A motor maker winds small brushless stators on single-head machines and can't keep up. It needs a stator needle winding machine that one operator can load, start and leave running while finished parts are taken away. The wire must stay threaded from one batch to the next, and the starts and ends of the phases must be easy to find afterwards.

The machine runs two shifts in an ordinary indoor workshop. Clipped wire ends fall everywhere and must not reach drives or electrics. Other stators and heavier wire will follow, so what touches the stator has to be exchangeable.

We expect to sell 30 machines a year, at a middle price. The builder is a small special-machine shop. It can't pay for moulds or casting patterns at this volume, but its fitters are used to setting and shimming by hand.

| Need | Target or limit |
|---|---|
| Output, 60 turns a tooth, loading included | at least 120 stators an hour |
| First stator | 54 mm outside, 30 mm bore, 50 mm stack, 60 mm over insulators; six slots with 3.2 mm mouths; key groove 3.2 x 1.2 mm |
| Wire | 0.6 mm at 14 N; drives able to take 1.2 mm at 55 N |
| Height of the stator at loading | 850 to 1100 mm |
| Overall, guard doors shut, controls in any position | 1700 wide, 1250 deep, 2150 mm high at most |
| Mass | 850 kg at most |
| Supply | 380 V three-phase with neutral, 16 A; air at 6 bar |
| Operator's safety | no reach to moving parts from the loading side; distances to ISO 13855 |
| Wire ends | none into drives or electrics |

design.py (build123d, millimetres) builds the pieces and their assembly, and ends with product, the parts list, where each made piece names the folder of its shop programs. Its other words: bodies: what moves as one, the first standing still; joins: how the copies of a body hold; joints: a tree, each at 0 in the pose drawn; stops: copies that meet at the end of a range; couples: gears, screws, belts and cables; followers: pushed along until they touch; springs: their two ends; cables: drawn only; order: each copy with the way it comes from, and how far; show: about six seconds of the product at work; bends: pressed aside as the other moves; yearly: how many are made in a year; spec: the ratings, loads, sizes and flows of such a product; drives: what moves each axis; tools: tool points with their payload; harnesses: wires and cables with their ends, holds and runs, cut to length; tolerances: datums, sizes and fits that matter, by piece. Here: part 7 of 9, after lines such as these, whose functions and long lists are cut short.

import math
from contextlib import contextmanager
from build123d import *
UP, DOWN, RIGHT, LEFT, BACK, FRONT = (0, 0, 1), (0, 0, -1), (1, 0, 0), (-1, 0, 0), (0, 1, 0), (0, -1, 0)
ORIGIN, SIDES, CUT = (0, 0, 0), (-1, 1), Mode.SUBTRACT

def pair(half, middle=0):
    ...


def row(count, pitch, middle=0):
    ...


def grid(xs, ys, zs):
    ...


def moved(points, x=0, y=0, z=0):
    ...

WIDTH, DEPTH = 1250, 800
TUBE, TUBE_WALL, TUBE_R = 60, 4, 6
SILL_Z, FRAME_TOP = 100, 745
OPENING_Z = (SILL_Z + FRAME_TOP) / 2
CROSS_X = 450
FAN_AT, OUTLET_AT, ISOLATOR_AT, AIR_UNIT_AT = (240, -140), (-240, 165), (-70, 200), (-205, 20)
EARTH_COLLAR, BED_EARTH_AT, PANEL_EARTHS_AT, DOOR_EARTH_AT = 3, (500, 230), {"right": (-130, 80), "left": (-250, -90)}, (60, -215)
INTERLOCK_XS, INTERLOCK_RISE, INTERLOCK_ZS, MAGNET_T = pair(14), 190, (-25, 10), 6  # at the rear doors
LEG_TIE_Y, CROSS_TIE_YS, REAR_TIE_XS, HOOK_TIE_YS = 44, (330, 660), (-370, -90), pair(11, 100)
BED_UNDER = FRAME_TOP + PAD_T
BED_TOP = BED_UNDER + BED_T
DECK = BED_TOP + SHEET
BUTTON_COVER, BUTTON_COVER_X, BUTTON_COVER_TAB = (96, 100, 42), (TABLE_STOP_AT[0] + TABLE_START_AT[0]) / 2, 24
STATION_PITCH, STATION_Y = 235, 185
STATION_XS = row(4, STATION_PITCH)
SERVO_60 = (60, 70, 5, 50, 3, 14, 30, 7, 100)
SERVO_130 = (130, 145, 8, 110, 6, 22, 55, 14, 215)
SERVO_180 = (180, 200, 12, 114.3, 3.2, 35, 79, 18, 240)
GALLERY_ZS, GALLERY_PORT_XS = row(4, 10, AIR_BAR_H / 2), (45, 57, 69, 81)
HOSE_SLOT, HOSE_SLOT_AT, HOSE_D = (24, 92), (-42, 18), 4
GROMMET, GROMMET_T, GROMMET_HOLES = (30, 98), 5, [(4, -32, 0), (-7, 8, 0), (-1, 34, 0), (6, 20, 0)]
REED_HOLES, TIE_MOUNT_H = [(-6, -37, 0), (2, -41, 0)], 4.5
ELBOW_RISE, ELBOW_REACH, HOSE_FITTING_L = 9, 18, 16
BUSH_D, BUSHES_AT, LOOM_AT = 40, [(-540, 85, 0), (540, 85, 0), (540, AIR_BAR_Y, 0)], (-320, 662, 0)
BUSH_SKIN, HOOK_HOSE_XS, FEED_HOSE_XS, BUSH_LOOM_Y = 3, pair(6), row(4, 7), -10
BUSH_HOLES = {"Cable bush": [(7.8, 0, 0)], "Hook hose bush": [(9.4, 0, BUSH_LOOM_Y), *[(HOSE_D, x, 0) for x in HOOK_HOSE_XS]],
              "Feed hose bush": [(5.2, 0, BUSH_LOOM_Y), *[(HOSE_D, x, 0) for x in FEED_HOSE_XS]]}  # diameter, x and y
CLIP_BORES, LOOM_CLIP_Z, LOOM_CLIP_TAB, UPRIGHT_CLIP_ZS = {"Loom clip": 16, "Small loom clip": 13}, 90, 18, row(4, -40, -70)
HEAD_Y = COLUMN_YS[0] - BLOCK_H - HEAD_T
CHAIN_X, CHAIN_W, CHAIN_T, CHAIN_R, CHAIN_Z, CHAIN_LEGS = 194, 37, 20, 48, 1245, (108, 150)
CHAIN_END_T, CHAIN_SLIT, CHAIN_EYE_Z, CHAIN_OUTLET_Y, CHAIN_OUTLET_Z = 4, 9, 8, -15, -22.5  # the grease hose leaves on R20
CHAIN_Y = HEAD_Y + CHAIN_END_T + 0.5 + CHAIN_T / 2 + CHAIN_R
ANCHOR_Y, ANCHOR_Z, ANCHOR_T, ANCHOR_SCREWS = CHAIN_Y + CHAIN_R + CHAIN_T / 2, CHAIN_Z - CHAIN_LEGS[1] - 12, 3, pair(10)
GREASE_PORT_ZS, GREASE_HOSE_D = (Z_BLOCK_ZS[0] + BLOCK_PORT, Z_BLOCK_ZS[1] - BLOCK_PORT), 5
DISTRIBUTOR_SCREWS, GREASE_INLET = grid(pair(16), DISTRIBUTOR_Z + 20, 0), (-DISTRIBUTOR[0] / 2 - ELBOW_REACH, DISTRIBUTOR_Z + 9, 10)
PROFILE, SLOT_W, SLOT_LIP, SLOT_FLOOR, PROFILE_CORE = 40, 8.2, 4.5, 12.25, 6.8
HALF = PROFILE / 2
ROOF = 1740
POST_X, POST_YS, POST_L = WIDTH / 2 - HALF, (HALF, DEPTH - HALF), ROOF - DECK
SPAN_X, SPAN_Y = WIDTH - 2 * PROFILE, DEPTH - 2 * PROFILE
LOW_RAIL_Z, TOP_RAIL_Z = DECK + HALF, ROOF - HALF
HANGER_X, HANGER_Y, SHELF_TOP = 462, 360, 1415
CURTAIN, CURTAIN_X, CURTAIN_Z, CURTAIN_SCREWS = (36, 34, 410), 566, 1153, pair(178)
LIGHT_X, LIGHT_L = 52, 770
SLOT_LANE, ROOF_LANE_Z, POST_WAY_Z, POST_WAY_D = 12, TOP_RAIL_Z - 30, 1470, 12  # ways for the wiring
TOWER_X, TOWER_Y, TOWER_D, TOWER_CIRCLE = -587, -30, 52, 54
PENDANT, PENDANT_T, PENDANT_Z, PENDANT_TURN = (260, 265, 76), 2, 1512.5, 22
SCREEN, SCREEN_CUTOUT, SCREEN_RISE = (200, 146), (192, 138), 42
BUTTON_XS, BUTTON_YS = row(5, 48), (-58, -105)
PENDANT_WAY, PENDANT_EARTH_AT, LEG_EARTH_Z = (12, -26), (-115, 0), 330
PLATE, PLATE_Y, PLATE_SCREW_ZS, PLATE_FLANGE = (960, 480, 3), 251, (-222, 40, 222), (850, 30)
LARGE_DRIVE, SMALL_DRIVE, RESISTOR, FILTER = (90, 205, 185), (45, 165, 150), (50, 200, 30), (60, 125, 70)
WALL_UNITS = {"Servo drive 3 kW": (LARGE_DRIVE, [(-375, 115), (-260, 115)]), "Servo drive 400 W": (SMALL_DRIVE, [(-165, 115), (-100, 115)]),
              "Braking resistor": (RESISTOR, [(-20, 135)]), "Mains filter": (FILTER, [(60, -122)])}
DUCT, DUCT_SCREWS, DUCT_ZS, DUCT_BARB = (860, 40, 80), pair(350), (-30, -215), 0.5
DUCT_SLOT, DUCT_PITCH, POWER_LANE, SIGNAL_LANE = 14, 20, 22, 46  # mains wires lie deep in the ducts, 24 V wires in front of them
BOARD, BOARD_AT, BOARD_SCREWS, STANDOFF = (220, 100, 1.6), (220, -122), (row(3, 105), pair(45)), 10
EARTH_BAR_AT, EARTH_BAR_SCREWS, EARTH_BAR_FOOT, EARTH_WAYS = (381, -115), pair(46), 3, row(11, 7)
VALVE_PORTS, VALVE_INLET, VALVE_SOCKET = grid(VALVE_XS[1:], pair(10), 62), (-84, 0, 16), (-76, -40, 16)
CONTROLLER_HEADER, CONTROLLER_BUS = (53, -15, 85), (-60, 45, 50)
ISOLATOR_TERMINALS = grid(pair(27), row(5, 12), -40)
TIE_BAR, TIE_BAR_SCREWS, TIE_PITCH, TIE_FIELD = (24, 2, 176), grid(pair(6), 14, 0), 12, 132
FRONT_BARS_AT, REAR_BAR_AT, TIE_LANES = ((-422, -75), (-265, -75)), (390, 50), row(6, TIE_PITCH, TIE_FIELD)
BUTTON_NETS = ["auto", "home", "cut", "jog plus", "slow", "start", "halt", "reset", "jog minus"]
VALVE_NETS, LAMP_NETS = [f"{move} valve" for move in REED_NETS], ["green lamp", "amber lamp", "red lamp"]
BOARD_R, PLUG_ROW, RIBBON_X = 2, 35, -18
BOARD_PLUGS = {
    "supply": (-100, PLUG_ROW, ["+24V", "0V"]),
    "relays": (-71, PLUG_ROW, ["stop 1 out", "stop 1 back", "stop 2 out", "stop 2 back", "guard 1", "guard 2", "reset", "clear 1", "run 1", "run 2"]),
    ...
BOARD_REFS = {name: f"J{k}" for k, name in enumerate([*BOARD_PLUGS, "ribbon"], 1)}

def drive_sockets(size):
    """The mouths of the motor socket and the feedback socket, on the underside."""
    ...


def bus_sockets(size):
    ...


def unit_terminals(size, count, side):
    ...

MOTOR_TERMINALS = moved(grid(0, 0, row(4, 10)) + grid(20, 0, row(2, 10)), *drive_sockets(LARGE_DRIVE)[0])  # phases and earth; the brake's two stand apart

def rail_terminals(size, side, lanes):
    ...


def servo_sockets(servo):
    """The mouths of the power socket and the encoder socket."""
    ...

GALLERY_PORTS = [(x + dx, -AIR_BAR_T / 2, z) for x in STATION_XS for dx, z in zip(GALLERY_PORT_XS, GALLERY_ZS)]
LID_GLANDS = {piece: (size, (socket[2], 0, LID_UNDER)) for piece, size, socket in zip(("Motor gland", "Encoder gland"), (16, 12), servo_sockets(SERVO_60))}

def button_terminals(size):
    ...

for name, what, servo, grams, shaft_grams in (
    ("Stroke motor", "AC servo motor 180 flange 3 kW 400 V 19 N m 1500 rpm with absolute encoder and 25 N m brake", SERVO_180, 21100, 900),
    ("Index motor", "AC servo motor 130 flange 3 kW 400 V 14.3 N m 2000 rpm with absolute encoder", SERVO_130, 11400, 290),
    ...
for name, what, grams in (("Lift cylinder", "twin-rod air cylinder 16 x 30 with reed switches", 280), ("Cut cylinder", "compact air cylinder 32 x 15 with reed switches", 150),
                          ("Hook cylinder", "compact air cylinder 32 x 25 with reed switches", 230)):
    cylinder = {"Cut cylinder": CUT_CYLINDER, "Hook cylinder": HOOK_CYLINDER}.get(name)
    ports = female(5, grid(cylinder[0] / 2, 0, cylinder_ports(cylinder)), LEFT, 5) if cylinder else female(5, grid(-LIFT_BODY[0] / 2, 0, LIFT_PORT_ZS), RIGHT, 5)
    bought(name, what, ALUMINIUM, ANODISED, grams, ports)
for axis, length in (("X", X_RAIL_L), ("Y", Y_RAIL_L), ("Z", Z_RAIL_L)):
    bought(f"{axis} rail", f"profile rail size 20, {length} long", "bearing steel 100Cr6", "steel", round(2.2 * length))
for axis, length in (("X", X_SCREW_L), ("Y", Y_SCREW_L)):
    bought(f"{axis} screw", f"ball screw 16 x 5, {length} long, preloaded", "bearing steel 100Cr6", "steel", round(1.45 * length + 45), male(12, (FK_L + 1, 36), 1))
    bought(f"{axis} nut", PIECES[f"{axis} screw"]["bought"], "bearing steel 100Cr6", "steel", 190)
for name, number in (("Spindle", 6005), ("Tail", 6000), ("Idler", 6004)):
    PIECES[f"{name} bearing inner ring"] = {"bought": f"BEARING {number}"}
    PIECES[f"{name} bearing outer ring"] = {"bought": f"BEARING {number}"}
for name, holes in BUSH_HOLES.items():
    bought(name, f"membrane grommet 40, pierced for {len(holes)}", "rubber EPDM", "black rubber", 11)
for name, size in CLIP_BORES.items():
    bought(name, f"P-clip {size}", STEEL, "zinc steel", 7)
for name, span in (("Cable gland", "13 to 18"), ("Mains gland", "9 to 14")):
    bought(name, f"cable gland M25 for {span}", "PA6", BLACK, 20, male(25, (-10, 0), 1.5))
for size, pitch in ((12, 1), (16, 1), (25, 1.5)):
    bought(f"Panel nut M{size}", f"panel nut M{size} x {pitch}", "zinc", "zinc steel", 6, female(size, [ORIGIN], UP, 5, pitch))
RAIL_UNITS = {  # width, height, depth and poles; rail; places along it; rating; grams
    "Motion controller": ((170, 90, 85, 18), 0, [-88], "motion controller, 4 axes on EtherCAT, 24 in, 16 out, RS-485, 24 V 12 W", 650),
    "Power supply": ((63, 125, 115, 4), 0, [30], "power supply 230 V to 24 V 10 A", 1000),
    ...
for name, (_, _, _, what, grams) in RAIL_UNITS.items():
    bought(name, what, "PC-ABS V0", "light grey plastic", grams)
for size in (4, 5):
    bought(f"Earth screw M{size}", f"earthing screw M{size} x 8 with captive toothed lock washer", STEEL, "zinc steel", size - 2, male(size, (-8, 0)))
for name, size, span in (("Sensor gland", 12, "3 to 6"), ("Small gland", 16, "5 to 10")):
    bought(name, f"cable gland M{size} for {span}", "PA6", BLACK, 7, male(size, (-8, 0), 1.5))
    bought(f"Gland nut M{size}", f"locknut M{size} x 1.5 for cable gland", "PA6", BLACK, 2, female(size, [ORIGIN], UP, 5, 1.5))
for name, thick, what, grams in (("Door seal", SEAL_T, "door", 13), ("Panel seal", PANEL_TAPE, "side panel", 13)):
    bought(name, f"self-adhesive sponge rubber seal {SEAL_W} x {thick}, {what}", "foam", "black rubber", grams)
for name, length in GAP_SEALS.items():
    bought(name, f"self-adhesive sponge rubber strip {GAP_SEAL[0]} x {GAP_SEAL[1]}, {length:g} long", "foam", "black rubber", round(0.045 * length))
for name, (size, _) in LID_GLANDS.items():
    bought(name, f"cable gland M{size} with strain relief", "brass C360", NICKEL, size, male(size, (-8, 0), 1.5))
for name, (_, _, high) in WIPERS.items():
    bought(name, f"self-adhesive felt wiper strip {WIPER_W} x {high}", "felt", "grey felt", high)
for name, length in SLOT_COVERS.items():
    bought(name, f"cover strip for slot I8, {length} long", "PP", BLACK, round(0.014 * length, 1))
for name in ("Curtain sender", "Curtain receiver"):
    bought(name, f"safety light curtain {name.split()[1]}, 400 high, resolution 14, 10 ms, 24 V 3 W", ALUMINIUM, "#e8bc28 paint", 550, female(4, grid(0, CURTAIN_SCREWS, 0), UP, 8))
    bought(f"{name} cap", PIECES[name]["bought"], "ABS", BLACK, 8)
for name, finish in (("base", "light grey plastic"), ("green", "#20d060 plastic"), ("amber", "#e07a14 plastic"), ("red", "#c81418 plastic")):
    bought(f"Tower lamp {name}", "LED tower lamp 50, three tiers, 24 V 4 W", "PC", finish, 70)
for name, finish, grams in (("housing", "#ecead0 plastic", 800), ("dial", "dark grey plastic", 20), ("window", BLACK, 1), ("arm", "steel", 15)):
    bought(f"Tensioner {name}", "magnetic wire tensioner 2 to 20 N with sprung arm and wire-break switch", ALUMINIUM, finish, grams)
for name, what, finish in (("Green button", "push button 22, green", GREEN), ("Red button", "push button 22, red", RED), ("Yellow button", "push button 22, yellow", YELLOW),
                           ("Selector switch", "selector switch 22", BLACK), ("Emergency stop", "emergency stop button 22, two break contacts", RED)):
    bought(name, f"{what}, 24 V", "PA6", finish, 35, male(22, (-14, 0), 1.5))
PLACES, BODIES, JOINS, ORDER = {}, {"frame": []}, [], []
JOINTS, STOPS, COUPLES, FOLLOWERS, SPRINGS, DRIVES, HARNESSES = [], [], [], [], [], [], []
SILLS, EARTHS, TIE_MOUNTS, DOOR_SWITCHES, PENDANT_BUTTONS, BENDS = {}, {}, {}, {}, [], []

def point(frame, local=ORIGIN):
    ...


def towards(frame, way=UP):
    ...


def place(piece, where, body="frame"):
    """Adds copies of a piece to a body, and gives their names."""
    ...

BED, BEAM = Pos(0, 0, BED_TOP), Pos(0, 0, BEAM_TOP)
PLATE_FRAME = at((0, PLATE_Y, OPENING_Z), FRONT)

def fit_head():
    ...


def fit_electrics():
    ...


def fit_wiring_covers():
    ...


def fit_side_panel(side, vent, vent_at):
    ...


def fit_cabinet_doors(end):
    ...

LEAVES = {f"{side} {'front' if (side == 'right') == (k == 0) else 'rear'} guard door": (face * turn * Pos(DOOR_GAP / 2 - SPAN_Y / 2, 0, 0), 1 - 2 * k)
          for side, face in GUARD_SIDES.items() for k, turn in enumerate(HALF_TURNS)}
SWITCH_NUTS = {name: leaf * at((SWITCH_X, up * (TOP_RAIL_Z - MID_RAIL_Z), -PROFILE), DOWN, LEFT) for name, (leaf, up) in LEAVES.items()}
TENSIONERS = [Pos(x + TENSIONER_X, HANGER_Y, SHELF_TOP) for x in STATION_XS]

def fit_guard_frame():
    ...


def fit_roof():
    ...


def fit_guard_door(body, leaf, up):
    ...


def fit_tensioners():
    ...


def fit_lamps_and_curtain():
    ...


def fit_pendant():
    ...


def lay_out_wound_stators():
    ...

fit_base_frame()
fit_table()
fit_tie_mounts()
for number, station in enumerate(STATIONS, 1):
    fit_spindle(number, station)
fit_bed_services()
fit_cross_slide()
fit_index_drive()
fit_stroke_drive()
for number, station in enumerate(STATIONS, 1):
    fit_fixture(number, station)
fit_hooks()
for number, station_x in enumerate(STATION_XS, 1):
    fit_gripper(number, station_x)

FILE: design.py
fit_head()
fit_electrics()
fit_side_panel("right", "Outlet filter", OUTLET_AT)
fit_guard_frame()
fit_tensioners()
for door_name, (door_leaf, door_up) in LEAVES.items():
    fit_guard_door(door_name, door_leaf, door_up)
fit_lamps_and_curtain()
fit_roof()
fit_pendant()
fit_wiring_covers()
fit_cabinet_doors("front")
fit_cabinet_doors("rear")
fit_side_panel("left", "Filter fan", FAN_AT)
lay_out_wound_stators()


# ---------------------------------------------------------------- Hoses, cables and winding wire

WIRED_AFTER, DIVIDED_AFTER, LINES = "Friction washer-2", "Duct divider-2", ("L1", "L2", "L3", "N")
AXIS_DRIVES = {"Z": "Servo drive 3 kW-1", "Index": "Servo drive 3 kW-2", "X": "Servo drive 400 W-1", "Y": "Servo drive 400 W-2"}


def place_of(copy):
    piece, number = copy.rsplit("-", 1)
    return PLACES[piece][int(number) - 1]


def mouth(copy, local, way=UP, by="fitting", **more):
    return {"on": copy, "by": by, "at": point(place_of(copy), local), "out": towards(place_of(copy), way), **more}


def elbow_mouth(number):
    return mouth(f"Air elbow-{number}", (ELBOW_REACH, 0, ELBOW_RISE), RIGHT)


def fitting_mouth(number):
    return mouth(f"Hose fitting-{number}", (0, 0, HOSE_FITTING_L))


def hose(name, first, second, *way, holds=None, size=(HOSE_D, 2.5), colour="dark blue"):
    """way: free lengths, points and the names of holds, in turn."""
    HARNESSES.append({"name": name, "ends": {"a": first, "b": second}, "holds": holds or {}, "runs": [["a", *way, "b"]],
                      "cables": [{"kind": f"{colour} PU hose {size[0]}x{size[1]}", "d": size[0], "from": "a", "to": "b"}]})


def mount_tie(name, across):
    mount = place_of(TIE_MOUNTS[name])
    return {"tie": TIE_MOUNTS[name], "at": point(mount, (0, 0, TIE_MOUNT_H + across / 2)), "along": towards(mount, RIGHT)}

def bar_tie(number, lane, across, side=1):
    """A bundle tied over (side 1) or under a tie bar."""
    bar = f"Tie bar-{number}"
    return {"tie": bar, "at": point(place_of(bar), (0, side * (TIE_BAR[1] + across) / 2, TIE_LANES[lane])), "along": RIGHT}


def bush_hold(piece, hole):
    _, x, y = BUSH_HOLES[piece][hole]
    return {"by": f"{piece}-1", "at": point(PLACES[piece][0], (x, y, BUSH_SKIN / 2)), "along": DOWN}


def lay_hoses():
    lines = ("Cut out", "Cut back", "Lift down", "Lift up")
    valves = [mouth("Valve manifold-1", port) for port in VALVE_PORTS]
    hose("Air to bulkhead", mouth("Air fitting-2", (0, 0, 20)), mouth("Air bulkhead-1", (0, 0, 14)), 130, size=(8, 5), colour="orange")
    hose("Air to valves", mouth("Air bulkhead-1", (0, 0, -22), DOWN), mouth("Valve manifold-1", VALVE_INLET, LEFT), 290, size=(8, 5), colour="orange")
    ties = [bar_tie(3, lane, HOSE_D) for lane in range(len(valves))]
    for k, (line, head, middle, tail) in enumerate(zip(lines, (80, 85, 95, 105), (400, 410, 415, 425), (135, 135, 185, 185))):
        bush = bush_hold("Feed hose bush", k + 1)
        x, y, _ = bush["at"]
        hose(f"{line} feed", fitting_mouth(len(GALLERY_PORTS) + k + 1), valves[k], head, "bush", middle, (x - 10, y + 10, FRAME_TOP - 130), "bar", tail, holds={"bush": bush, "bar": ties[k]})
    for n, station_x in enumerate(STATION_XS):
        grommet = f"Hose grommet-{n + 1}"
        for k, (line, elbow, (x, y, _), above, below) in enumerate(zip(lines, (6, 5, 4, 3), GROMMET_HOLES, (170, 170, 105, 33), (270, 235, 215, 230))):
            hole = place_of(grommet) * Pos(x, y, GROMMET_T / 2)
            hose(f"{line} {n + 1}", elbow_mouth(4 * n + elbow), fitting_mouth(4 * n + k + 1), above, "grommet", below, point(hole, (0, 25, -35)),
                 (station_x + GALLERY_PORT_XS[k], STATION_Y, BED_TOP + GALLERY_ZS[k] - 2 * k), holds={"grommet": {"by": grommet, "at": point(hole), "along": DOWN}})
    rod_end, cap_end = 1, 2  # the hook cylinder pushes the hooks back, and pulls them out toward the nests
    for k, (line, port, lengths) in enumerate((("Hooks back", cap_end, (165, 90, 235)), ("Hooks out", rod_end, (170, 90, 240)))):
        bush = bush_hold("Hook hose bush", port)
        hose(line, elbow_mouth(port), valves[4 + k], lengths[0], "bush", lengths[1], "tube", 520, (bush["at"][0], PLATE_Y, OPENING_Z + 90), "bar", lengths[2],
             holds={"bush": bush, "tube": mount_tie(f"hook hose {port}", HOSE_D), "bar": ties[4 + k]})


def through_chain(name, n, first, second, lengths, **lines):
    """A line from the column through an energy chain to the head."""
    chain, end = f"Energy chain-{n}", f"Chain end-{n}"
    fixed, moving = point(place_of(chain), (0, CHAIN_R, ANCHOR_Z - CHAIN_Z)), point(place_of(end), (0, CHAIN_Y - CHAIN_R - HEAD_Y, CHAIN_EYE_Z))
    inside = round(2 * CHAIN_Z - fixed[2] - moving[2] + math.pi * CHAIN_R - 8)
    HARNESSES.append({"name": name, "ends": {"column": first, "head": second}, **lines,
                      "holds": {"fixed": {"by": chain, "at": fixed, "along": UP}, "moving": {"by": end, "at": moving, "along": UP},
                                "outlet": {"by": end, "at": point(place_of(end), (0, CHAIN_OUTLET_Y, CHAIN_OUTLET_Z)), "along": FRONT}},
                      "runs": [["column", lengths[0], "fixed"], {"via": ["fixed", inside, "moving"], "chain": True, "in": chain}, ["moving", lengths[1], "outlet", lengths[2], "head"]]})


def lay_head_lines():
    nipple, inlet = mouth("Grease nipple-1", (ELBOW_REACH, 0, CHAIN_T / 2), RIGHT), mouth("Grease distributor-1", GREASE_INLET, LEFT)
    through_chain("Head grease", 1, nipple, inlet, (28, 49, 184), cables=[{"kind": "dark blue aramid-reinforced grease hose 5x2, 400 bar", "d": GREASE_HOSE_D, "from": "column", "to": "head"}])
    column, head = mouth("Earth screw M5-1", ORIGIN, RIGHT, "ring M5", row=FRONT), mouth("Earth screw M4-1", ORIGIN, RIGHT, "ring M4", row=FRONT)
    through_chain("Head earth", 2, column, head, (38, 49, 90), wires=[["PE", "column.1", "head.1", "4 mm2 green-yellow flex"]])


def clip_hold(piece, number):
    return {"by": f"{piece}-{number}", "at": point(PLACES[piece][number - 1], (0, LOOM_CLIP_TAB, CLIP_BORES[piece] / 2 + 1)), "along": RIGHT}


def cable(kind, across, first, second, cores):
    return {"kind": kind, "d": across, "from": first, "to": second, "cores": [[net, str(pin), str(pin), colour, amps] for pin, (net, colour, amps) in enumerate(cores, 1)]}


def motor_harness(axis, motor, servo, power_cable, holds, loom, lengths, brake=(), glands=()):
    """Power and encoder cable in one spiral wrap; lengths are those of the two tails at the drive and the two at the motor, or up to their glands."""
    unit, (section, across, amps), (first, *_, last) = AXIS_DRIVES[axis], power_cable, holds
    (output, feedback), (supply, encoder) = drive_sockets(WALL_UNITS[unit.rsplit("-", 1)[0]][0]), servo_sockets(servo)
    plugs = ("M12 power", "M12") if servo is SERVO_60 else ("M23", "M17")
    power = [(f"{axis} U", "brown", amps), (f"{axis} V", "black", amps), (f"{axis} W", "grey", amps), ("PE", "green-yellow", 0), *brake]
    signals = [(f"{axis} {net}", colour, 0.1) for net, colour in (("5V", "red"), ("GND", "black"), ("data+", "blue"), ("data-", "white"))]
    at_drive = {"row": BACK, "fitted_in_place": True, "keyed": f"label {axis}"}
    pins = {str(pin): point(place_of(unit), p) for pin, p in enumerate(MOTOR_TERMINALS[:len(power)], 1)}
    start = mouth(unit, output, FRONT, "pluggable 5.08 4", **at_drive) if servo is SERVO_60 else mouth(unit, output, FRONT, "ferrule", pins=pins)
    tails, at_motor = [[last, length] for length in lengths[2:]], {"fitted_in_place": True} if glands else {}  # behind glands, the plugs are wired on the machine
    for tail, (gland, length) in zip(tails, glands):
        holds[gland] = {"by": f"{gland}-1", "at": point(PLACES[gland][0], (0, 0, 10)), "along": UP}
        tail += [gland, length]
    HARNESSES.append({
        "name": f"{axis} motor", "after": WIRED_AFTER, "holds": holds,
        "ends": {"drive": start, "feedback": mouth(unit, feedback, FRONT, "RJ45", **at_drive),
                 "motor": mouth(motor, supply, BACK, f"{plugs[0]} {len(power)}", **at_motor), "encoder": mouth(motor, encoder, BACK, f"{plugs[1]} {len(signals)}", **at_motor)},
        "runs": [["drive", lengths[0], first], ["feedback", lengths[1], first], {"via": [first, *loom, last], "cover": "spiral"},
                 [*tails[0], "motor"], [*tails[1], "encoder"]],
        "cables": [cable(f"{len(power)}x{section} screened robot cable", across, "drive", "motor", power),
                   cable("4x0.14 screened twisted robot cable", 4.4, "feedback", "encoder", signals)]})


def round_plate(holds):
    """The crown of the loop from the outer tie bar round the plate's edge to the clip behind it."""
    front, back = Vector(holds["bar"]["at"]), Vector(holds["cabinet"]["at"])
    return tuple((front + back) / 2 + Vector(LEFT) * ((back - front).length / 2 + 15))


def lay_motor_cables():
    gland = BED * Pos(LOOM_AT)
    holds = {"bar": bar_tie(1, 5, 16), "cabinet": clip_hold("Loom clip", 2), "bed": {"by": "Cable gland-1", "at": point(gland, (0, 0, 15)), "along": UP},
             "column": clip_hold("Loom clip", 1)}
    loom = [330, round_plate(holds), "cabinet", 660, point(gland, (0, 0, -90)), "bed", 400]  # the last arch takes up the X and Y travel
    motor_harness("Z", "Stroke motor case-1", SERVO_180, (1.5, 10, 8.5), holds, loom, (125, 105, 190, 195), [("Z brake", "red", 1.2), ("0V", "white", 1.2)])
    motor = "Index motor case-1"
    holds = {"bar": bar_tie(1, 3, 14.5), "cabinet": clip_hold("Loom clip", 3), "fork": {"at": point(place_of(motor), (-110, 220, -190)), "along": RIGHT}}
    motor_harness("Index", motor, SERVO_130, (1.5, 8.5, 8.5), holds, [280, round_plate(holds), "cabinet", 500], (225, 190, 170, 160))
    motor = "Laying motor case-1"
    holds = {"inner bar": bar_tie(2, 0, 13, -1), "bar": bar_tie(1, 0, 13, -1), "cabinet": clip_hold("Small loom clip", 2),
             "fork": {"at": point(place_of(motor), (90, 180, -77)), "along": RIGHT}}
    motor_harness("Y", motor, SERVO_60, (0.75, 6.9, 2.8), holds, [160, "bar", 235, round_plate(holds), "cabinet", 690], (245, 215, 145, 150))
    holds = {"inner bar": bar_tie(2, 2, 13, -1), "bar": bar_tie(1, 2, 13, -1), "cabinet": clip_hold("Small loom clip", 1)}
    motor_harness("X", "Laying motor case-2", SERVO_60, (0.75, 6.9, 2.8), holds, [160, "bar", 260, round_plate(holds)], (190, 170, 615, 615), glands=zip(LID_GLANDS, (44, 50)))


RAILS, SUPPLY_AMPS = ("+24V", "0V", "load 24V", "sense 24V"), 10
AMPS = {2.5: 11, 1.5: 6, 0.75: 3, 0.5: 2.5, 0.25: 0.7, 0.14: 0.3}
CORES, JACKET, SPRINGY_D = {0.5: 1.8, 0.25: 1.4, 0.14: 1}, 1.7, 6  # across a core; what a jacket adds; a thicker cable keeps no bend
CORE_COLOURS = ("white brown green yellow grey pink blue red black violet grey-pink red-blue white-green brown-green white-yellow yellow-brown "
                "white-grey grey-brown white-pink").split()  # DIN 47100
DRESS_R, TAILS = 8, {"ferrule": 5, "lead": 0, "ring M5": 11, "pluggable": 10, "M12": 40}


def wire_colour(net, section):
    return "green-yellow" if net == "PE" else "blue" if net.endswith("N") else "black" if net[-2:] in LINES or section > 1 and net not in RAILS else "white" if net == "0V" else "dark blue"


class Loom:
    """A harness that is dressed by hand. A net goes from pin to pin in the order of the ends; a word after a slash tells its branches apart.
    A pin with a tuple takes all of its branches, or none."""

    def __init__(self, name, after=DIVIDED_AFTER):
        self.harness = {"name": name, "after": after, "ends": {}, "holds": {}, "runs": [], "wires": []}
        self.starts, self.last, self.forks, self.joints = {}, {}, {}, {}
        HARNESSES.append(self.harness)

    def end(self, name, end, nets, section, start=None):
        self.harness["ends"][name] = end
        self.starts[name] = Vector(start or Vector(end["at"]) + Vector(end["out"]) * next(tail for kind, tail in TAILS.items() if end["by"].startswith(kind)))
        for pin, branch in [(pin, branch) for pin, some in enumerate(nets, 1) for branch in (some if isinstance(some, tuple) else [some])]:
            if branch in self.last:
                net = branch.split("/")[0]
                amps = min(AMPS[section], SUPPLY_AMPS) if net in RAILS else AMPS[section] * (net != "PE")
                self.harness["wires"].append([net, self.last[branch], f"{name}.{pin}", f"{section} mm2 {wire_colour(net, section)} flex", amps])
            self.last[branch] = f"{name}.{pin}"
        return name

    def terminals(self, name, copy, places, way, nets, section, by="ferrule", **more):
        places = places[:len(nets)]
        middle = sum(map(Vector, places), Vector()) / len(places)
        return self.end(name, mouth(copy, middle, way, by, pins={str(pin): point(place_of(copy), p) for pin, p in enumerate(places, 1)}, **more), nets, section)

    def lead(self, name, copy, local, way, nets, section, by="lead", **more):
        return self.end(name, mouth(copy, local, way, by, pitch=1.6, **more), nets, section)

    def plug(self, name, section=None):
        """One of the interface board's plugs; a second pin on a rail starts a branch of its own."""
        x, y, nets = BOARD_PLUGS[name]
        branches = [f"{net}/{'second ' * (net in nets[:k])}{name}" if net in RAILS else net for k, net in enumerate(nets)]
        end = {"board": "Interface board-1", "ref": BOARD_REFS[name], "out": FRONT, "keyed": f"coding pins {BOARD_REFS[name]}", "fitted_in_place": True}
        return self.end(name, end, branches, section, point(place_of("Interface board-1"), (x, y, 21)))

    def hold(self, name, place, along, **how):
        self.harness["holds"][name], self.starts[name] = {"at": place, "along": along, **how}, Vector(place)
        return name

    def tie(self, name, across):
        tie = mount_tie(name, across)
        return self.hold(name, tie["at"], tie["along"], tie=tie["tie"])

    def run(self, first, *way, **how):
        """Dressed along the points between two ends or holds."""
        *points, last = way
        corners = [self.starts[first], *map(Vector, points), self.starts[last]]
        legs = [b - a for a, b in zip(corners, corners[1:])]
        turns = [math.radians(min(a.get_angle(b), 90)) for a, b in zip(legs, legs[1:])]
        length = math.ceil(sum(leg.length for leg in legs) - DRESS_R * sum(2 * math.tan(turn / 2) - turn for turn in turns))
        self.harness["runs"].append({"via": [first, length, *points, last], "dressed": True, **how})

    def sleeved(self, *way):
        self.run(*way, cover="braid")

    def loop(self, *via):
        """Hangs free, with the length given."""
        self.harness["runs"].append({"via": list(via)})

    def way(self, first, last, behind=None):
        """The ends and holds from one to another."""
        if first == last:
            return [last]
        stretches = [{run["via"][0], run["via"][-1]} for run in self.harness["runs"]]
        ways = [self.way(onward, last, first) for stretch in stretches if first in stretch for onward in stretch - {first, behind}]
        return next(([first, *way] for way in ways if way), None)

    def cable(self, first, last, section=0.14, make="cable"):
        """The wires that reach last from the side of first are the cores of one cable; at a breakout it is stripped, or spliced to the next."""
        harness, cores, route = self.harness, [], self.way(first, last)
        for name in (first, last):
            if name in harness["holds"]:
                harness["ends"][name], self.joints[name] = {"by": "strip", **harness["holds"].pop(name)}, 0
        for wire in list(harness["wires"]):
            net, *pins, kind, amps = wire
            way = self.way(*[pin.rsplit(".", 1)[0] for pin in pins])
            if set(route[-3:]) <= set(way):
                harness["wires"].remove(wire)
                pins = pins if way.index(route[-2]) < way.index(last) else pins[::-1]
                for k, name in enumerate((first, last)):
                    if not pins[k].startswith(f"{name}."):
                        self.joints[name] += 1
                        harness["wires"].append([net, pins[k], f"{name}.{self.joints[name]}", kind, amps])
                        pins[k] = f"{name}.{self.joints[name]}"
                    elif name in self.joints:
                        harness["ends"][name]["by"] = "splice"
                size, colour = kind.split()[0], "green-yellow" if net == "PE" else CORE_COLOURS[len(cores)]
                cores.append([net, *[pin.rsplit(".", 1)[1] for pin in pins], colour + f" {size} mm2" * (float(size) > section), amps])
        across = round(JACKET + 1.1 * CORES[section] * math.sqrt(len(cores)), 1)
        harness.setdefault("cables", []).append({"kind": f"{len(cores)}x{section} {make}", "d": across, "from": first, "to": last, "cores": cores})
        for run in harness["runs"]:
            if (across > SPRINGY_D or "robot" in make) and "in" not in run and {run["via"][0], run["via"][-1]} <= set(route):
                run.pop("dressed", None)

    def in_duct(self, duct, lane, names, toward, beyond=(), aside=0):
        """Leads ends through the nearest slots into a duct, where they gather toward one side; beyond is the way on out of its end."""
        y, forks, inside = DUCT_ZS[duct] + aside, {}, {"in": f"Wiring duct-{duct + 1}"}
        local = {name: point(PLATE_FRAME.inverse(), self.starts[name]) for name in names}
        names, ways = sorted(names, key=lambda name: toward * local[name][0]), {}
        for name in names:
            x, high, deep = local[name]
            slot, wall = DUCT_PITCH * round(x / DUCT_PITCH), DUCT_ZS[duct] + math.copysign(DUCT[1] / 2 + 8, high - y)
            ways[name] = [point(PLATE_FRAME, p) for p in [(x, high, lane)] * (lane - deep > 10) + [(slot, wall, lane), (slot, y, lane)]]
            forks[name] = slot + toward * DUCT_PITCH
        trunk = [names[0], *ways[names[0]]]
        for name in names[1:] if beyond else names[1:-1]:
            fork = self.forks[name] = self.hold(f"duct {duct + 1} at {forks[name]}", point(PLATE_FRAME, (forks[name], y, lane)), RIGHT)
            self.run(name, *ways[name], fork)
            if trunk != [fork]:
                self.run(*trunk, fork, **(inside if len(trunk) == 1 else {}))
            trunk = [fork]
        self.run(*trunk, *(beyond or [*ways[names[-1]][::-1], names[-1]]), **(inside if beyond and toward * forks[names[-1]] < 0 else {}))


def phases(stage, poles=4):
    return [f"{stage}{line}" for line in (LINES[:poles] if poles > 2 else LINES[::3])]


def on_rail(loom, copy, side, lane, nets, section):
    """The terminals on the top (side 1) or the underside of a device on a DIN rail."""
    places = rail_terminals(RAIL_UNITS[copy.rsplit("-", 1)[0]][0], side, lane)
    return loom.terminals(f"{copy} {'top' if side > 0 else 'foot'}", copy, places, (0, side, 0), nets, section)


def on_drive(loom, axis, lane, pitch, nets, section):
    copy = AXIS_DRIVES[axis]
    size = WALL_UNITS[copy.rsplit("-", 1)[0]][0]
    if size is LARGE_DRIVE and lane == POWER_LANE:
        *poles, earth = unit_terminals(size, 6, -1)
        return loom.terminals(f"{axis} drive", copy, [*poles[:len(nets) - 1], earth], FRONT, nets, section)
    socket = (0, 12 - size[1] / 2, lane)
    return loom.end(f"{axis} drive", mouth(copy, socket, FRONT, f"pluggable {pitch} {len(nets)}", row=RIGHT, fitted_in_place=True, keyed=f"label {axis}"), nets, section)


def on_earth(loom, name, copy, way, section=2.5, **more):
    high = EARTH_COLLAR if "stud" in copy else 0
    return loom.end(name, {**mouth(copy, (0, 0, high), UP, "ring M5", row=towards(place_of(copy)), **more), "out": way}, [f"PE/{name.split()[0]}"], section)


def lay_supply_cable():
    gland, switch, poles = place_of("Mains gland-1"), place_of("Isolator-1"), ISOLATOR_TERMINALS[5:]
    cores = zip([*LINES, "PE"], ("brown", "black", "grey", "blue", "green-yellow"), (*3 * [AMPS[2.5]], AMPS[1.5], 0))
    HARNESSES.append({"name": "Supply cable", "after": WIRED_AFTER, "cables": [cable("5x2.5 cable", 11, "mains", "switch", cores)],
                      "ends": {"mains": {"by": "open", "at": point(gland, (0, -80, 75)), "out": UP},
                               "switch": mouth("Isolator-1", poles[2], RIGHT, "ferrule", pins={str(pin): point(switch, p) for pin, p in enumerate(poles, 1)})},
                      "holds": {"gland": {"by": "Mains gland-1", "at": point(gland, (0, 0, 15)), "along": LEFT}, "clip": {**clip_hold("Small loom clip", 3), "along": UP}},
                      "runs": [["mains", 114, "gland", 285, "clip", 235, "switch"]]})


def lay_mains():
    """Main switch, filter, two contactors in series and a breaker for each group of drives; the 24 V supply is fed ahead of the contactors."""
    switch_x, _, switch_z = point(place_of("Isolator-1"), ISOLATOR_TERMINALS[2])
    upper, earths = Loom("Mains, upper duct", WIRED_AFTER), [f"PE/{name}" for name in (*AXIS_DRIVES, "filter", "supply", "switch", "frame", "bed", "panel", "bond")]
    upper.terminals("switch", "Isolator-1", ISOLATOR_TERMINALS[:5], LEFT, [*phases(1), "PE/switch"], 2.5)
    names = [upper.terminals("earth bar", "Earth bar-1", grid(EARTH_WAYS, 5, POWER_LANE), BACK, earths, 2.5),
             upper.terminals("filter", "Filter terminals-1", unit_terminals(FILTER, 5, 1), BACK, [*phases(1), "PE/filter"], 2.5),
             on_rail(upper, "Power supply-1", -1, POWER_LANE, [*phases(8, 2), "PE/supply"], 0.75),
             upper.terminals("resistor", "Braking resistor-1", unit_terminals(RESISTOR, 2, -1), FRONT, ["DC plus", "chopper"], 1.5)]
    names.append(upper.terminals("bond", "Terminal strip-1", rail_terminals(RAIL_UNITS["Terminal strip"][0], -1, POWER_LANE)[-1:], FRONT, ["0V"], 2.5))
    upper.harness["wires"].append(["0V>PE", "bond.1", f"earth bar.{len(earths)}", "2.5 mm2 green-yellow flex", 0])  # so an earth fault on 24 V blows its fuse
    for copy, nets, section in (("Contactor-1", phases(3), 2.5), ("Contactor-2", phases(3), 2.5), ("Drive breaker-2", phases(5, 3), 1.5), ("Drive breaker-1", phases(6, 3), 1.5),
                                ("Control breaker-2", phases(7, 2), 0.75), ("Control breaker-1", phases(8, 2), 0.75)):
        names.append(on_rail(upper, copy, 1, POWER_LANE, nets, section))
    for axis, nets, section in (("Z", [*phases(5, 3), "DC plus", "chopper"], 1.5), ("Index", phases(6, 3), 1.5), ("X", phases(7, 2), 0.75), ("Y", phases(7, 2), 0.75)):
        names.append(on_drive(upper, axis, POWER_LANE, 5.08, [*nets, f"PE/{axis}"], section))
    _, lane_y, duct_z = point(PLATE_FRAME, (0, DUCT_ZS[0], POWER_LANE))
    frame, bed, panel = [point(place_of(EARTHS[name]), (0, 0, EARTH_COLLAR + 2)) for name in ("frame", "bed", "right panel")]
    upper.in_duct(0, POWER_LANE, names, 1, [upper.hold("edge", (PLATE[0] / 2 - 5, lane_y, duct_z), RIGHT)])
    upper.run("edge", (frame[0] + 45, lane_y, duct_z), (frame[0] + 45, *frame[1:]), on_earth(upper, "frame", EARTHS["frame"], RIGHT))
    upper.sleeved("edge", (switch_x, lane_y, duct_z), upper.hold("riser", (switch_x, lane_y, switch_z - 60), UP))
    upper.sleeved("riser", (switch_x, lane_y, switch_z), "switch")
    upper.run("riser", (switch_x, lane_y, switch_z - 45), (*panel[:2], switch_z - 45), on_earth(upper, "panel", EARTHS["right panel"], UP))
    upper.run("riser", (switch_x, lane_y, switch_z - 45), (bed[0] + 40, lane_y, switch_z), (bed[0] + 40, *bed[1:]), on_earth(upper, "bed", EARTHS["bed"], RIGHT))

    feed, out = Loom("Mains to contactors", WIRED_AFTER), Loom("Mains to breakers", WIRED_AFTER)
    feed.in_duct(1, POWER_LANE, [feed.terminals("filter", "Filter terminals-1", unit_terminals(FILTER, 5, -1), FRONT, phases(2), 2.5),
                                 on_rail(feed, "Control breaker-1", -1, POWER_LANE, phases(2, 2), 2.5), on_rail(feed, "Contactor-1", -1, POWER_LANE, phases(2), 2.5)], 1)
    loads = (("Contactor-2", 4), ("Control breaker-2", 2), ("Drive breaker-1", 3), ("Drive breaker-2", 3))
    out.in_duct(1, POWER_LANE, [on_rail(out, copy, -1, POWER_LANE, phases(4, poles), 2.5) for copy, poles in loads], 1)


def lay_rear_interlocks(loom):
    """On under the cross tube and the rear tube; both channels of the guard loop pass the two switches in series."""
    ties = ["cross tube 1", *[loom.tie(name, 4) for name in ("cross tube 2", "rear tube 1", "rear tube 2")]]
    _, y, ceiling = loom.starts[ties[-1]]
    loom.run(*ties[:2])
    loom.run(ties[1], (-CROSS_X, y, ceiling), ties[2])
    loom.run(*ties[2:])
    loom.run(ties[3], (REAR_TIE_XS[1] + 25, y, ceiling), (0, y - 35, ceiling), loom.hold("mullion", (0, y - 35, ceiling - 30), UP))
    for n, contacts in enumerate(zip(*[in_series(f"guard {k}", f"shut {k}", len(INTERLOCK_XS)) for k in (1, 2)]), 1):
        lead = loom.lead(f"rear door {n}", f"Cabinet switch-{n}", (0, 0, INTERLOCK_ZS[0]), DOWN, sum(contacts, []), 0.25)
        x, _, z = loom.starts[lead]
        loom.run("mullion", (0, y - 35, z + 22), (x, y - 35, z), lead)
    loom.cable(loom.forks["relays"], "mullion", 0.25)


def relay_nets(supply, loops, reset, contacts):
    """The terminals of either safety relay: A1 A2, S11 S12 S21 S22, S34, and for each channel an instant and a delayed contact, each with its feed."""
    return [*supply, *loops, reset, *[net.format(k) for k in (1, 2) for contact in contacts for net in contact]]


def lay_control():
    """The contacts of the stop relay feed those of the guard relay, in two channels. The instant ones (clear, run) take the current off the valves
    and start each drive's own safe stop; the delayed ones (safe, STO) then take the torque off, and a stop drops both contactors too."""
    loom, users, tiers = Loom("24 V and safety"), ("source", "supply", "controller", "relays", "drives"), row(4, 12, SIGNAL_LANE + 6)
    feeds = {user: [f"+24V/{user}", f"0V/{user}"] for user in users}
    plus, zero = zip(*feeds.values())
    stop_relay = relay_nets(feeds["relays"], ["resistor cool", *BOARD_PLUGS["relays"][2][1:4]], "check back", [("+24V/instant {}", "clear {}"), ("+24V/delayed {}", "safe {}")])
    guard_relay = relay_nets(feeds["relays"], [(), "shut 1", (), "shut 2"], "reset", [("clear {}", "run {}"), ("safe {}", "STO {}")])  # the curtain's outputs feed its loops
    names = [on_rail(loom, "Terminal strip-1", -1, SIGNAL_LANE, [*plus, *[(f"+24V/instant {k}", f"+24V/delayed {k}") for k in (1, 2)], *zero], 0.5),
             on_rail(loom, "Power supply-1", -1, SIGNAL_LANE, feeds["source"], 2.5), on_rail(loom, "Motion controller-1", -1, SIGNAL_LANE, feeds["controller"], 0.5),
             loom.plug("supply", 0.5), loom.plug("relays", 0.5),
             on_rail(loom, "Safety relay-1", -1, tiers, stop_relay, 0.5), on_rail(loom, "Safety relay-2", -1, tiers, guard_relay, 0.5),
             loom.terminals("thermal switch", "Braking resistor-1", moved(unit_terminals(RESISTOR, 2, -1), 15, 0, -12), FRONT, ["resistor cool", "stop 1 out"], 0.5)]
    names += [on_drive(loom, axis, SIGNAL_LANE, 3.81, [*feeds["drives"], "run 1", "run 2", "STO 1", "STO 2"], 0.5) for axis in reversed(AXIS_DRIVES)]
    names += [on_rail(loom, f"Contactor-{n}", 1, SIGNAL_LANE, [f"safe {n}", "0V/drives", "check link", check], 0.5) for n, check in ((1, "reset"), (2, "check back"))]
    (_, lane_y, duct_z), beside, first = point(PLATE_FRAME, (0, DUCT_ZS[0] + 5, SIGNAL_LANE)), -PLATE[0] / 2 - 12, loom.tie("cross tube 1", 4)
    ceiling = loom.starts[first].Z
    riser = [*grid(-CROSS_X - 10, lane_y, (duct_z, duct_z + 60)), (beside, PLATE_Y - 15, ceiling - 60), (beside, PLATE_Y + 10, ceiling), (-CROSS_X, PLATE_Y + 45, ceiling), first]
    loom.in_duct(0, SIGNAL_LANE, names, -1, riser, 5)
    lay_rear_interlocks(loom)
    loom.cable(loom.forks["Terminal strip-1 foot"], loom.forks["thermal switch"], 0.5, "screened cable")  # it passes the filter's mains wires

    ribbon = mouth("Motion controller-1", CONTROLLER_HEADER, UP, "IDC 2x20", row=RIGHT, exit=DOWN)
    over_lid = [point(PLATE_FRAME, p) for p in grid(BOARD_AT[0] + RIBBON_X, pair(DUCT[1] / 2 + 5, DUCT_ZS[0]), DUCT[2] + 10)]
    HARNESSES.append({"name": "Controller ribbon", "after": "Duct lid-2", "runs": [["board", 225, *over_lid, "controller"]], "cables": [{"kind": "ribbon 40-way", "from": "board", "to": "controller", "amps": 0.1}],
                      "ends": {"board": {"board": "Interface board-1", "ref": BOARD_REFS["ribbon"], "out": FRONT, "exit": UP}, "controller": ribbon}})
    last = mouth("Motion controller-1", CONTROLLER_BUS, BACK, "RJ45", keyed="label out")
    for (axis, copy), length in zip(reversed(AXIS_DRIVES.items()), (240, 80, 115, 135)):
        onward, inlet = [mouth(copy, socket, BACK, "RJ45", keyed=f"label {axis} {word}") for socket, word in zip(bus_sockets(WALL_UNITS[copy.rsplit("-", 1)[0]][0]), ("out", "in"))]
        HARNESSES.append({"name": f"Bus to {axis} drive", "after": WIRED_AFTER, "ends": {"a": last, "b": inlet}, "runs": [["a", length, "b"]],
                          "cables": [{"kind": "Cat6 patch cable", "d": 3.8, "from": "a", "to": "b"}]})
        last = onward


def lay_earth_straps():
    for door in (name for name in EARTHS if name.endswith(("door", "left panel"))):
        loom = Loom(f"Earth of {door}", "Lock cam-2" if door.endswith("door") else "@left panel")
        loom.loop(on_earth(loom, "strap leg", EARTHS[f"{door} leg"], UP), 160, on_earth(loom, "strap door", EARTHS[door], UP))


def in_series(first, last, count):
    """The two nets of each of some contacts in series."""
    nets = [first, *[f"{last} {k}" for k in range(1, count)], last]
    return [nets[k:k + 2] for k in range(count)]


def on_button(loom, copy, nets, **more):
    return loom.terminals(copy, copy, button_terminals(16 if "Jog" in copy else 22), BACK, nets, 0.14, **more)


def from_lower_duct(side, y):
    """The way out of the lower duct and up to a bush in the bed."""
    _, lane_y, duct_z = point(PLATE_FRAME, (0, DUCT_ZS[1], SIGNAL_LANE))
    return [(side * BUSHES_AT[1][0], lane_y, duct_z), (side * BUSHES_AT[1][0], y, duct_z)]


def up_the_leg(loom, tie):
    """Gives the way on from the tie."""
    loom.tie(tie, 8)
    loom.run("low", tuple(loom.starts["low"] + (0, 0, 30)), tuple(loom.starts[tie] - (0, 0, 30)), tie)
    return [tie, tuple(loom.starts[tie] + (0, 0, 30)), (*tuple(loom.starts["low"])[:2], FRAME_TOP - 80)]


def into_post(loom, side, y, way, curtain, nets):
    """Up through the bush, with a branch to one half of the light curtain; gives the way on in the post's inner slot."""
    x, foot = side * BUSHES_AT[1][0], (side * (SPAN_X / 2 - 9), HALF, DECK + 95)
    loom.run(*way, (x, y, DECK + 30), (foot[0], HALF, DECK + 70), loom.hold("post", foot, UP))
    loom.lead("curtain", curtain, (0, side * (CURTAIN[2] / 2 - 11), 0), DOWN, nets, 0.14)
    lead_x, _, lead_z = loom.starts["curtain"]
    loom.run("post", (foot[0], HALF, foot[2] + 15), (lead_x, HALF, lead_z), "curtain")
    return ["post", (foot[0], HALF, foot[2] + 20), (side * (POST_X - SLOT_LANE), HALF, foot[2] + 70)]


def to_door_switches(loom, side, fork, contacts):
    switches = [DOOR_SWITCHES[f"{side} {end} guard door"] for end in ("front", "rear")]
    for copy, way in zip(switches, SIDES):
        inward = towards(place_of(copy).inverse(), (0, -way, 0))
        loom.lead(copy, copy, (13 * inward[0], 0, 7), inward, sum(next(contacts), []), 0.14)
        loom.run(fork, (loom.starts[fork].X, HANGER_Y + way * 32, ROOF_LANE_Z), (loom.starts[copy].X, HANGER_Y + way * 50, TOP_RAIL_Z), copy)
    return switches


def lay_left_side():
    """Fan, apron buttons, curtain sender, and all that hangs under the roof."""
    loom, (x, y, _), gap = Loom("Left side"), BUSHES_AT[0], (FRAME_TOP + BED_UNDER) / 2
    plugs = [loom.plug(name) for name in ("fan", "sender", "apron", "roof")]
    fan = loom.lead("fan motor", "Filter fan-1", (52, 52, -53), DOWN, ["load 24V/fan", "0V/fan"], 0.25, "ferrule")
    fan_z = loom.starts[fan].Z
    loom.in_duct(1, SIGNAL_LANE, plugs, -1, [*from_lower_duct(-1, y), loom.hold("low", (x, y, fan_z - 40), UP)])
    loom.loop("low", 100, fan)
    loom.run(*up_the_leg(loom, "leg 1"), loom.hold("high", (x, y, gap - 45), UP))
    stop_button = on_button(loom, "Emergency stop-1", BOARD_PLUGS["apron"][2][2:])
    start_button = on_button(loom, "Green button-1", ["sense 24V/apron", "table start"])
    loom.run("high", (x, y, gap - 30), (x + 25, y - 10, gap), (BUTTON_COVER_X, TUBE / 2, gap), loom.hold("buttons", (BUTTON_COVER_X, -5, gap), FRONT))
    for button in (stop_button, start_button):
        loom.run("buttons", button)
    loom.run(*into_post(loom, -1, y, ["high"], "Curtain sender-1", ["sense 24V/sender", "0V/sender"]), (SLOT_LANE - POST_X, HALF, ROOF - 175),
                 loom.hold("corner", (9 - SPAN_X / 2, HALF, ROOF - 125), UP))
    lay_roof(loom)
    for first, last, section in (("fan", fan, 0.25), ("sender", "curtain", 0.14), ("apron", "buttons", 0.14), ("roof", "corner", 0.14)):
        loom.cable(first, last, section)

def lay_roof(loom):
    face, under, behind, corner = SPAN_X / 2, ROOF - PROFILE, HANGER_Y + HALF + 7, loom.starts["corner"]
    tower = loom.lead("tower", "Tower lamp base-1", (0, 0, 20), DOWN, ["load 24V/roof", *LAMP_NETS], 0.25, "ferrule")
    loom.run("corner", (-555, HALF, under - 60), (-555, -12, under - 45), (-562, -15, under - 17), (-573, -15, under + 8), (TOWER_X, TOWER_Y, ROOF - 12), tower)
    left, right = [loom.hold(f"{name} doors", (side * (face - 22), HANGER_Y, ROOF_LANE_Z), BACK) for name, side in zip(("left", "right"), SIDES)]
    switch_y = SWITCH_NUTS["left front guard door"].position.Y
    loom.run("corner", (corner.X, HALF, corner.Z + 12), (corner.X, PROFILE + 10, under - 50), (corner.X, PROFILE + 10, TOP_RAIL_Z), (SLOT_LANE - POST_X, PROFILE + 45, TOP_RAIL_Z),
                 (SLOT_LANE - POST_X, switch_y - 60, TOP_RAIL_Z), (22 - face, switch_y - 22, TOP_RAIL_Z), (22 - face, switch_y + 25, ROOF_LANE_Z), left)
    contacts = zip(*[in_series(f"curtain {n}", f"guard {n}", len(LEAVES)) for n in (1, 2)])
    cables = [(fork, switch) for side, fork in (("left", left), ("right", right)) for switch in to_door_switches(loom, side, fork, contacts)]
    rises = [[(side * (face - 22), behind, ROOF_LANE_Z), (side * (face - 50), behind, TOP_RAIL_Z)] for side in SIDES]
    loom.run(left, *rises[0], loom.hold("beam", (-HANGER_X - 25, behind, TOP_RAIL_Z), RIGHT))
    loom.run("beam", *grid((30 - HANGER_X, HANGER_X + 40), HANGER_Y + SLOT_LANE, TOP_RAIL_Z), *rises[1][::-1], right)
    light = loom.lead("light", "Tube light-1", (-LIGHT_L / 2, -13, 9), LEFT, ["load 24V/roof", "light"], 0.25)
    light_x, light_y, light_z = loom.starts[light]
    loom.run("beam", (light_x - 70, behind, TOP_RAIL_Z), *grid(light_x - 50, (behind, light_y), ROOF_LANE_Z), (light_x - 30, light_y, light_z), light)
    trunk = ["beam", (-HANGER_X, behind, TOP_RAIL_Z), (-HANGER_X, behind, under - 10), *grid(-HANGER_X, HANGER_Y + SLOT_LANE, (under - 40, SHELF_TOP + 50)),
             *grid(-HANGER_X, behind, (SHELF_TOP + 20, SHELF_TOP - HALF))]
    for n, (foot, nets) in enumerate(zip(TENSIONERS, in_series("sense 24V/roof", "wire whole", len(TENSIONERS))), 1):
        lead = loom.lead(f"tensioner {n}", f"Tensioner housing-{n}", (0, behind - HANGER_Y, 30), DOWN, nets, 0.14)
        if n < len(TENSIONERS):
            loom.run(*trunk, loom.hold(f"shelf {n}", (foot.position.X - 20, behind, SHELF_TOP - HALF), RIGHT))
            cables.append((trunk[0], f"shelf {n}"))
            trunk = [f"shelf {n}"]
        loom.run(*trunk, (foot.position.X, behind, SHELF_TOP - HALF), lead)
        trunk += grid([foot.position.X + x for x in (25, STATION_PITCH - 65)], HANGER_Y + SLOT_LANE, SHELF_TOP - HALF)
    for ends in (*cables, (trunk[0], lead), ("beam", right), (left, "beam"), ("corner", left), ("beam", light, 0.25), ("corner", tower, 0.25)):
        loom.cable(*ends)


def lay_right_side():
    """Curtain receiver and pendant; the loom passes through the post and hangs in a loop behind the pendant."""
    loom, (x, y, _), face = Loom("Right side"), bush_hold("Hook hose bush", 0)["at"], place_of("Pendant box-1")
    plugs = [loom.plug(name) for name in ("receiver", "panel", "buttons")]
    loom.in_duct(1, SIGNAL_LANE, plugs, 1, [*from_lower_duct(1, y), loom.hold("low", (x, y, OPENING_Z - 150), UP)])
    loom.run(*into_post(loom, 1, y, up_the_leg(loom, "leg 2"), "Curtain receiver-1", ["sense 24V/receiver", "curtain 1", "0V/receiver", "curtain 2"]),
                 (POST_X - SLOT_LANE, HALF, POST_WAY_Z - 85), *grid(SPAN_X / 2 - 8, HALF, (POST_WAY_Z - 35, POST_WAY_Z)),
                 loom.hold("outlet", (WIDTH / 2, HALF, POST_WAY_Z), RIGHT, by="Post grommet-2"))
    loom.loop("outlet", 310, point(face, (-40, -60, -PENDANT[2] - 30)), loom.hold("gland", point(face, (*PENDANT_WAY, -PENDANT[2] - 10)), towards(face), by="Small gland-1"))
    deep, above = 24 - PENDANT[2], PENDANT_WAY[1]
    panel = loom.end("screen", mouth("Touch panel-1", (60, -30, -30), DOWN, "pluggable 3.81 4", row=towards(face, RIGHT), fitted_in_place=True, after=PENDANT_BUTTONS[-1]),
                     ["sense 24V/panel", "0V/panel", "RS485 A", "RS485 B"], 0.14)
    inside = loom.hold("inside", point(face, (*PENDANT_WAY, deep - 10)), towards(face), body="pendant")
    loom.loop("gland", 24, inside)
    forks = [loom.hold(name, point(face, (x, above, deep)), towards(face, RIGHT)) for name, x in (("left", -16), ("right", 36))]
    for fork in forks:
        loom.run(inside, fork)
    leg = on_earth(loom, "pendant leg", EARTHS["pendant leg"], LEFT, 0.75)
    loom.run("low", (x, y, LEG_EARTH_Z - 30), (x - 12, *tuple(loom.starts[leg])[1:]), leg)
    box = on_earth(loom, "pendant box", EARTHS["pendant"], DOWN, 0.75, after=PENDANT_BUTTONS[-1])
    loom.run(forks[0], *[point(face, (PENDANT_EARTH_AT[0], above - drop, z)) for drop, z in ((0, deep), (10, -PENDANT_T - EARTH_COLLAR - 2))], box)
    loom.run(forks[1], *[point(face, (60, high, deep - 6)) for high in (above, SCREEN_RISE - 30)], panel, cover="twisted")
    for button, column, net in zip(PENDANT_BUTTONS, 2 * BUTTON_XS, [*BUTTON_NETS, None]):
        on_button(loom, button, ["sense 24V/buttons", net] if net else BOARD_PLUGS["buttons"][2][-4:], after=PENDANT_BUTTONS[-1])
        loom.run(forks[column > 0], point(face, (column, above, deep)), *[point(place_of(button), (0, 20, z)) for z in (deep, -35)], button)
    loom.cable("receiver", "curtain")
    loom.cable(loom.forks["buttons"], inside, make="twisted flex cable")
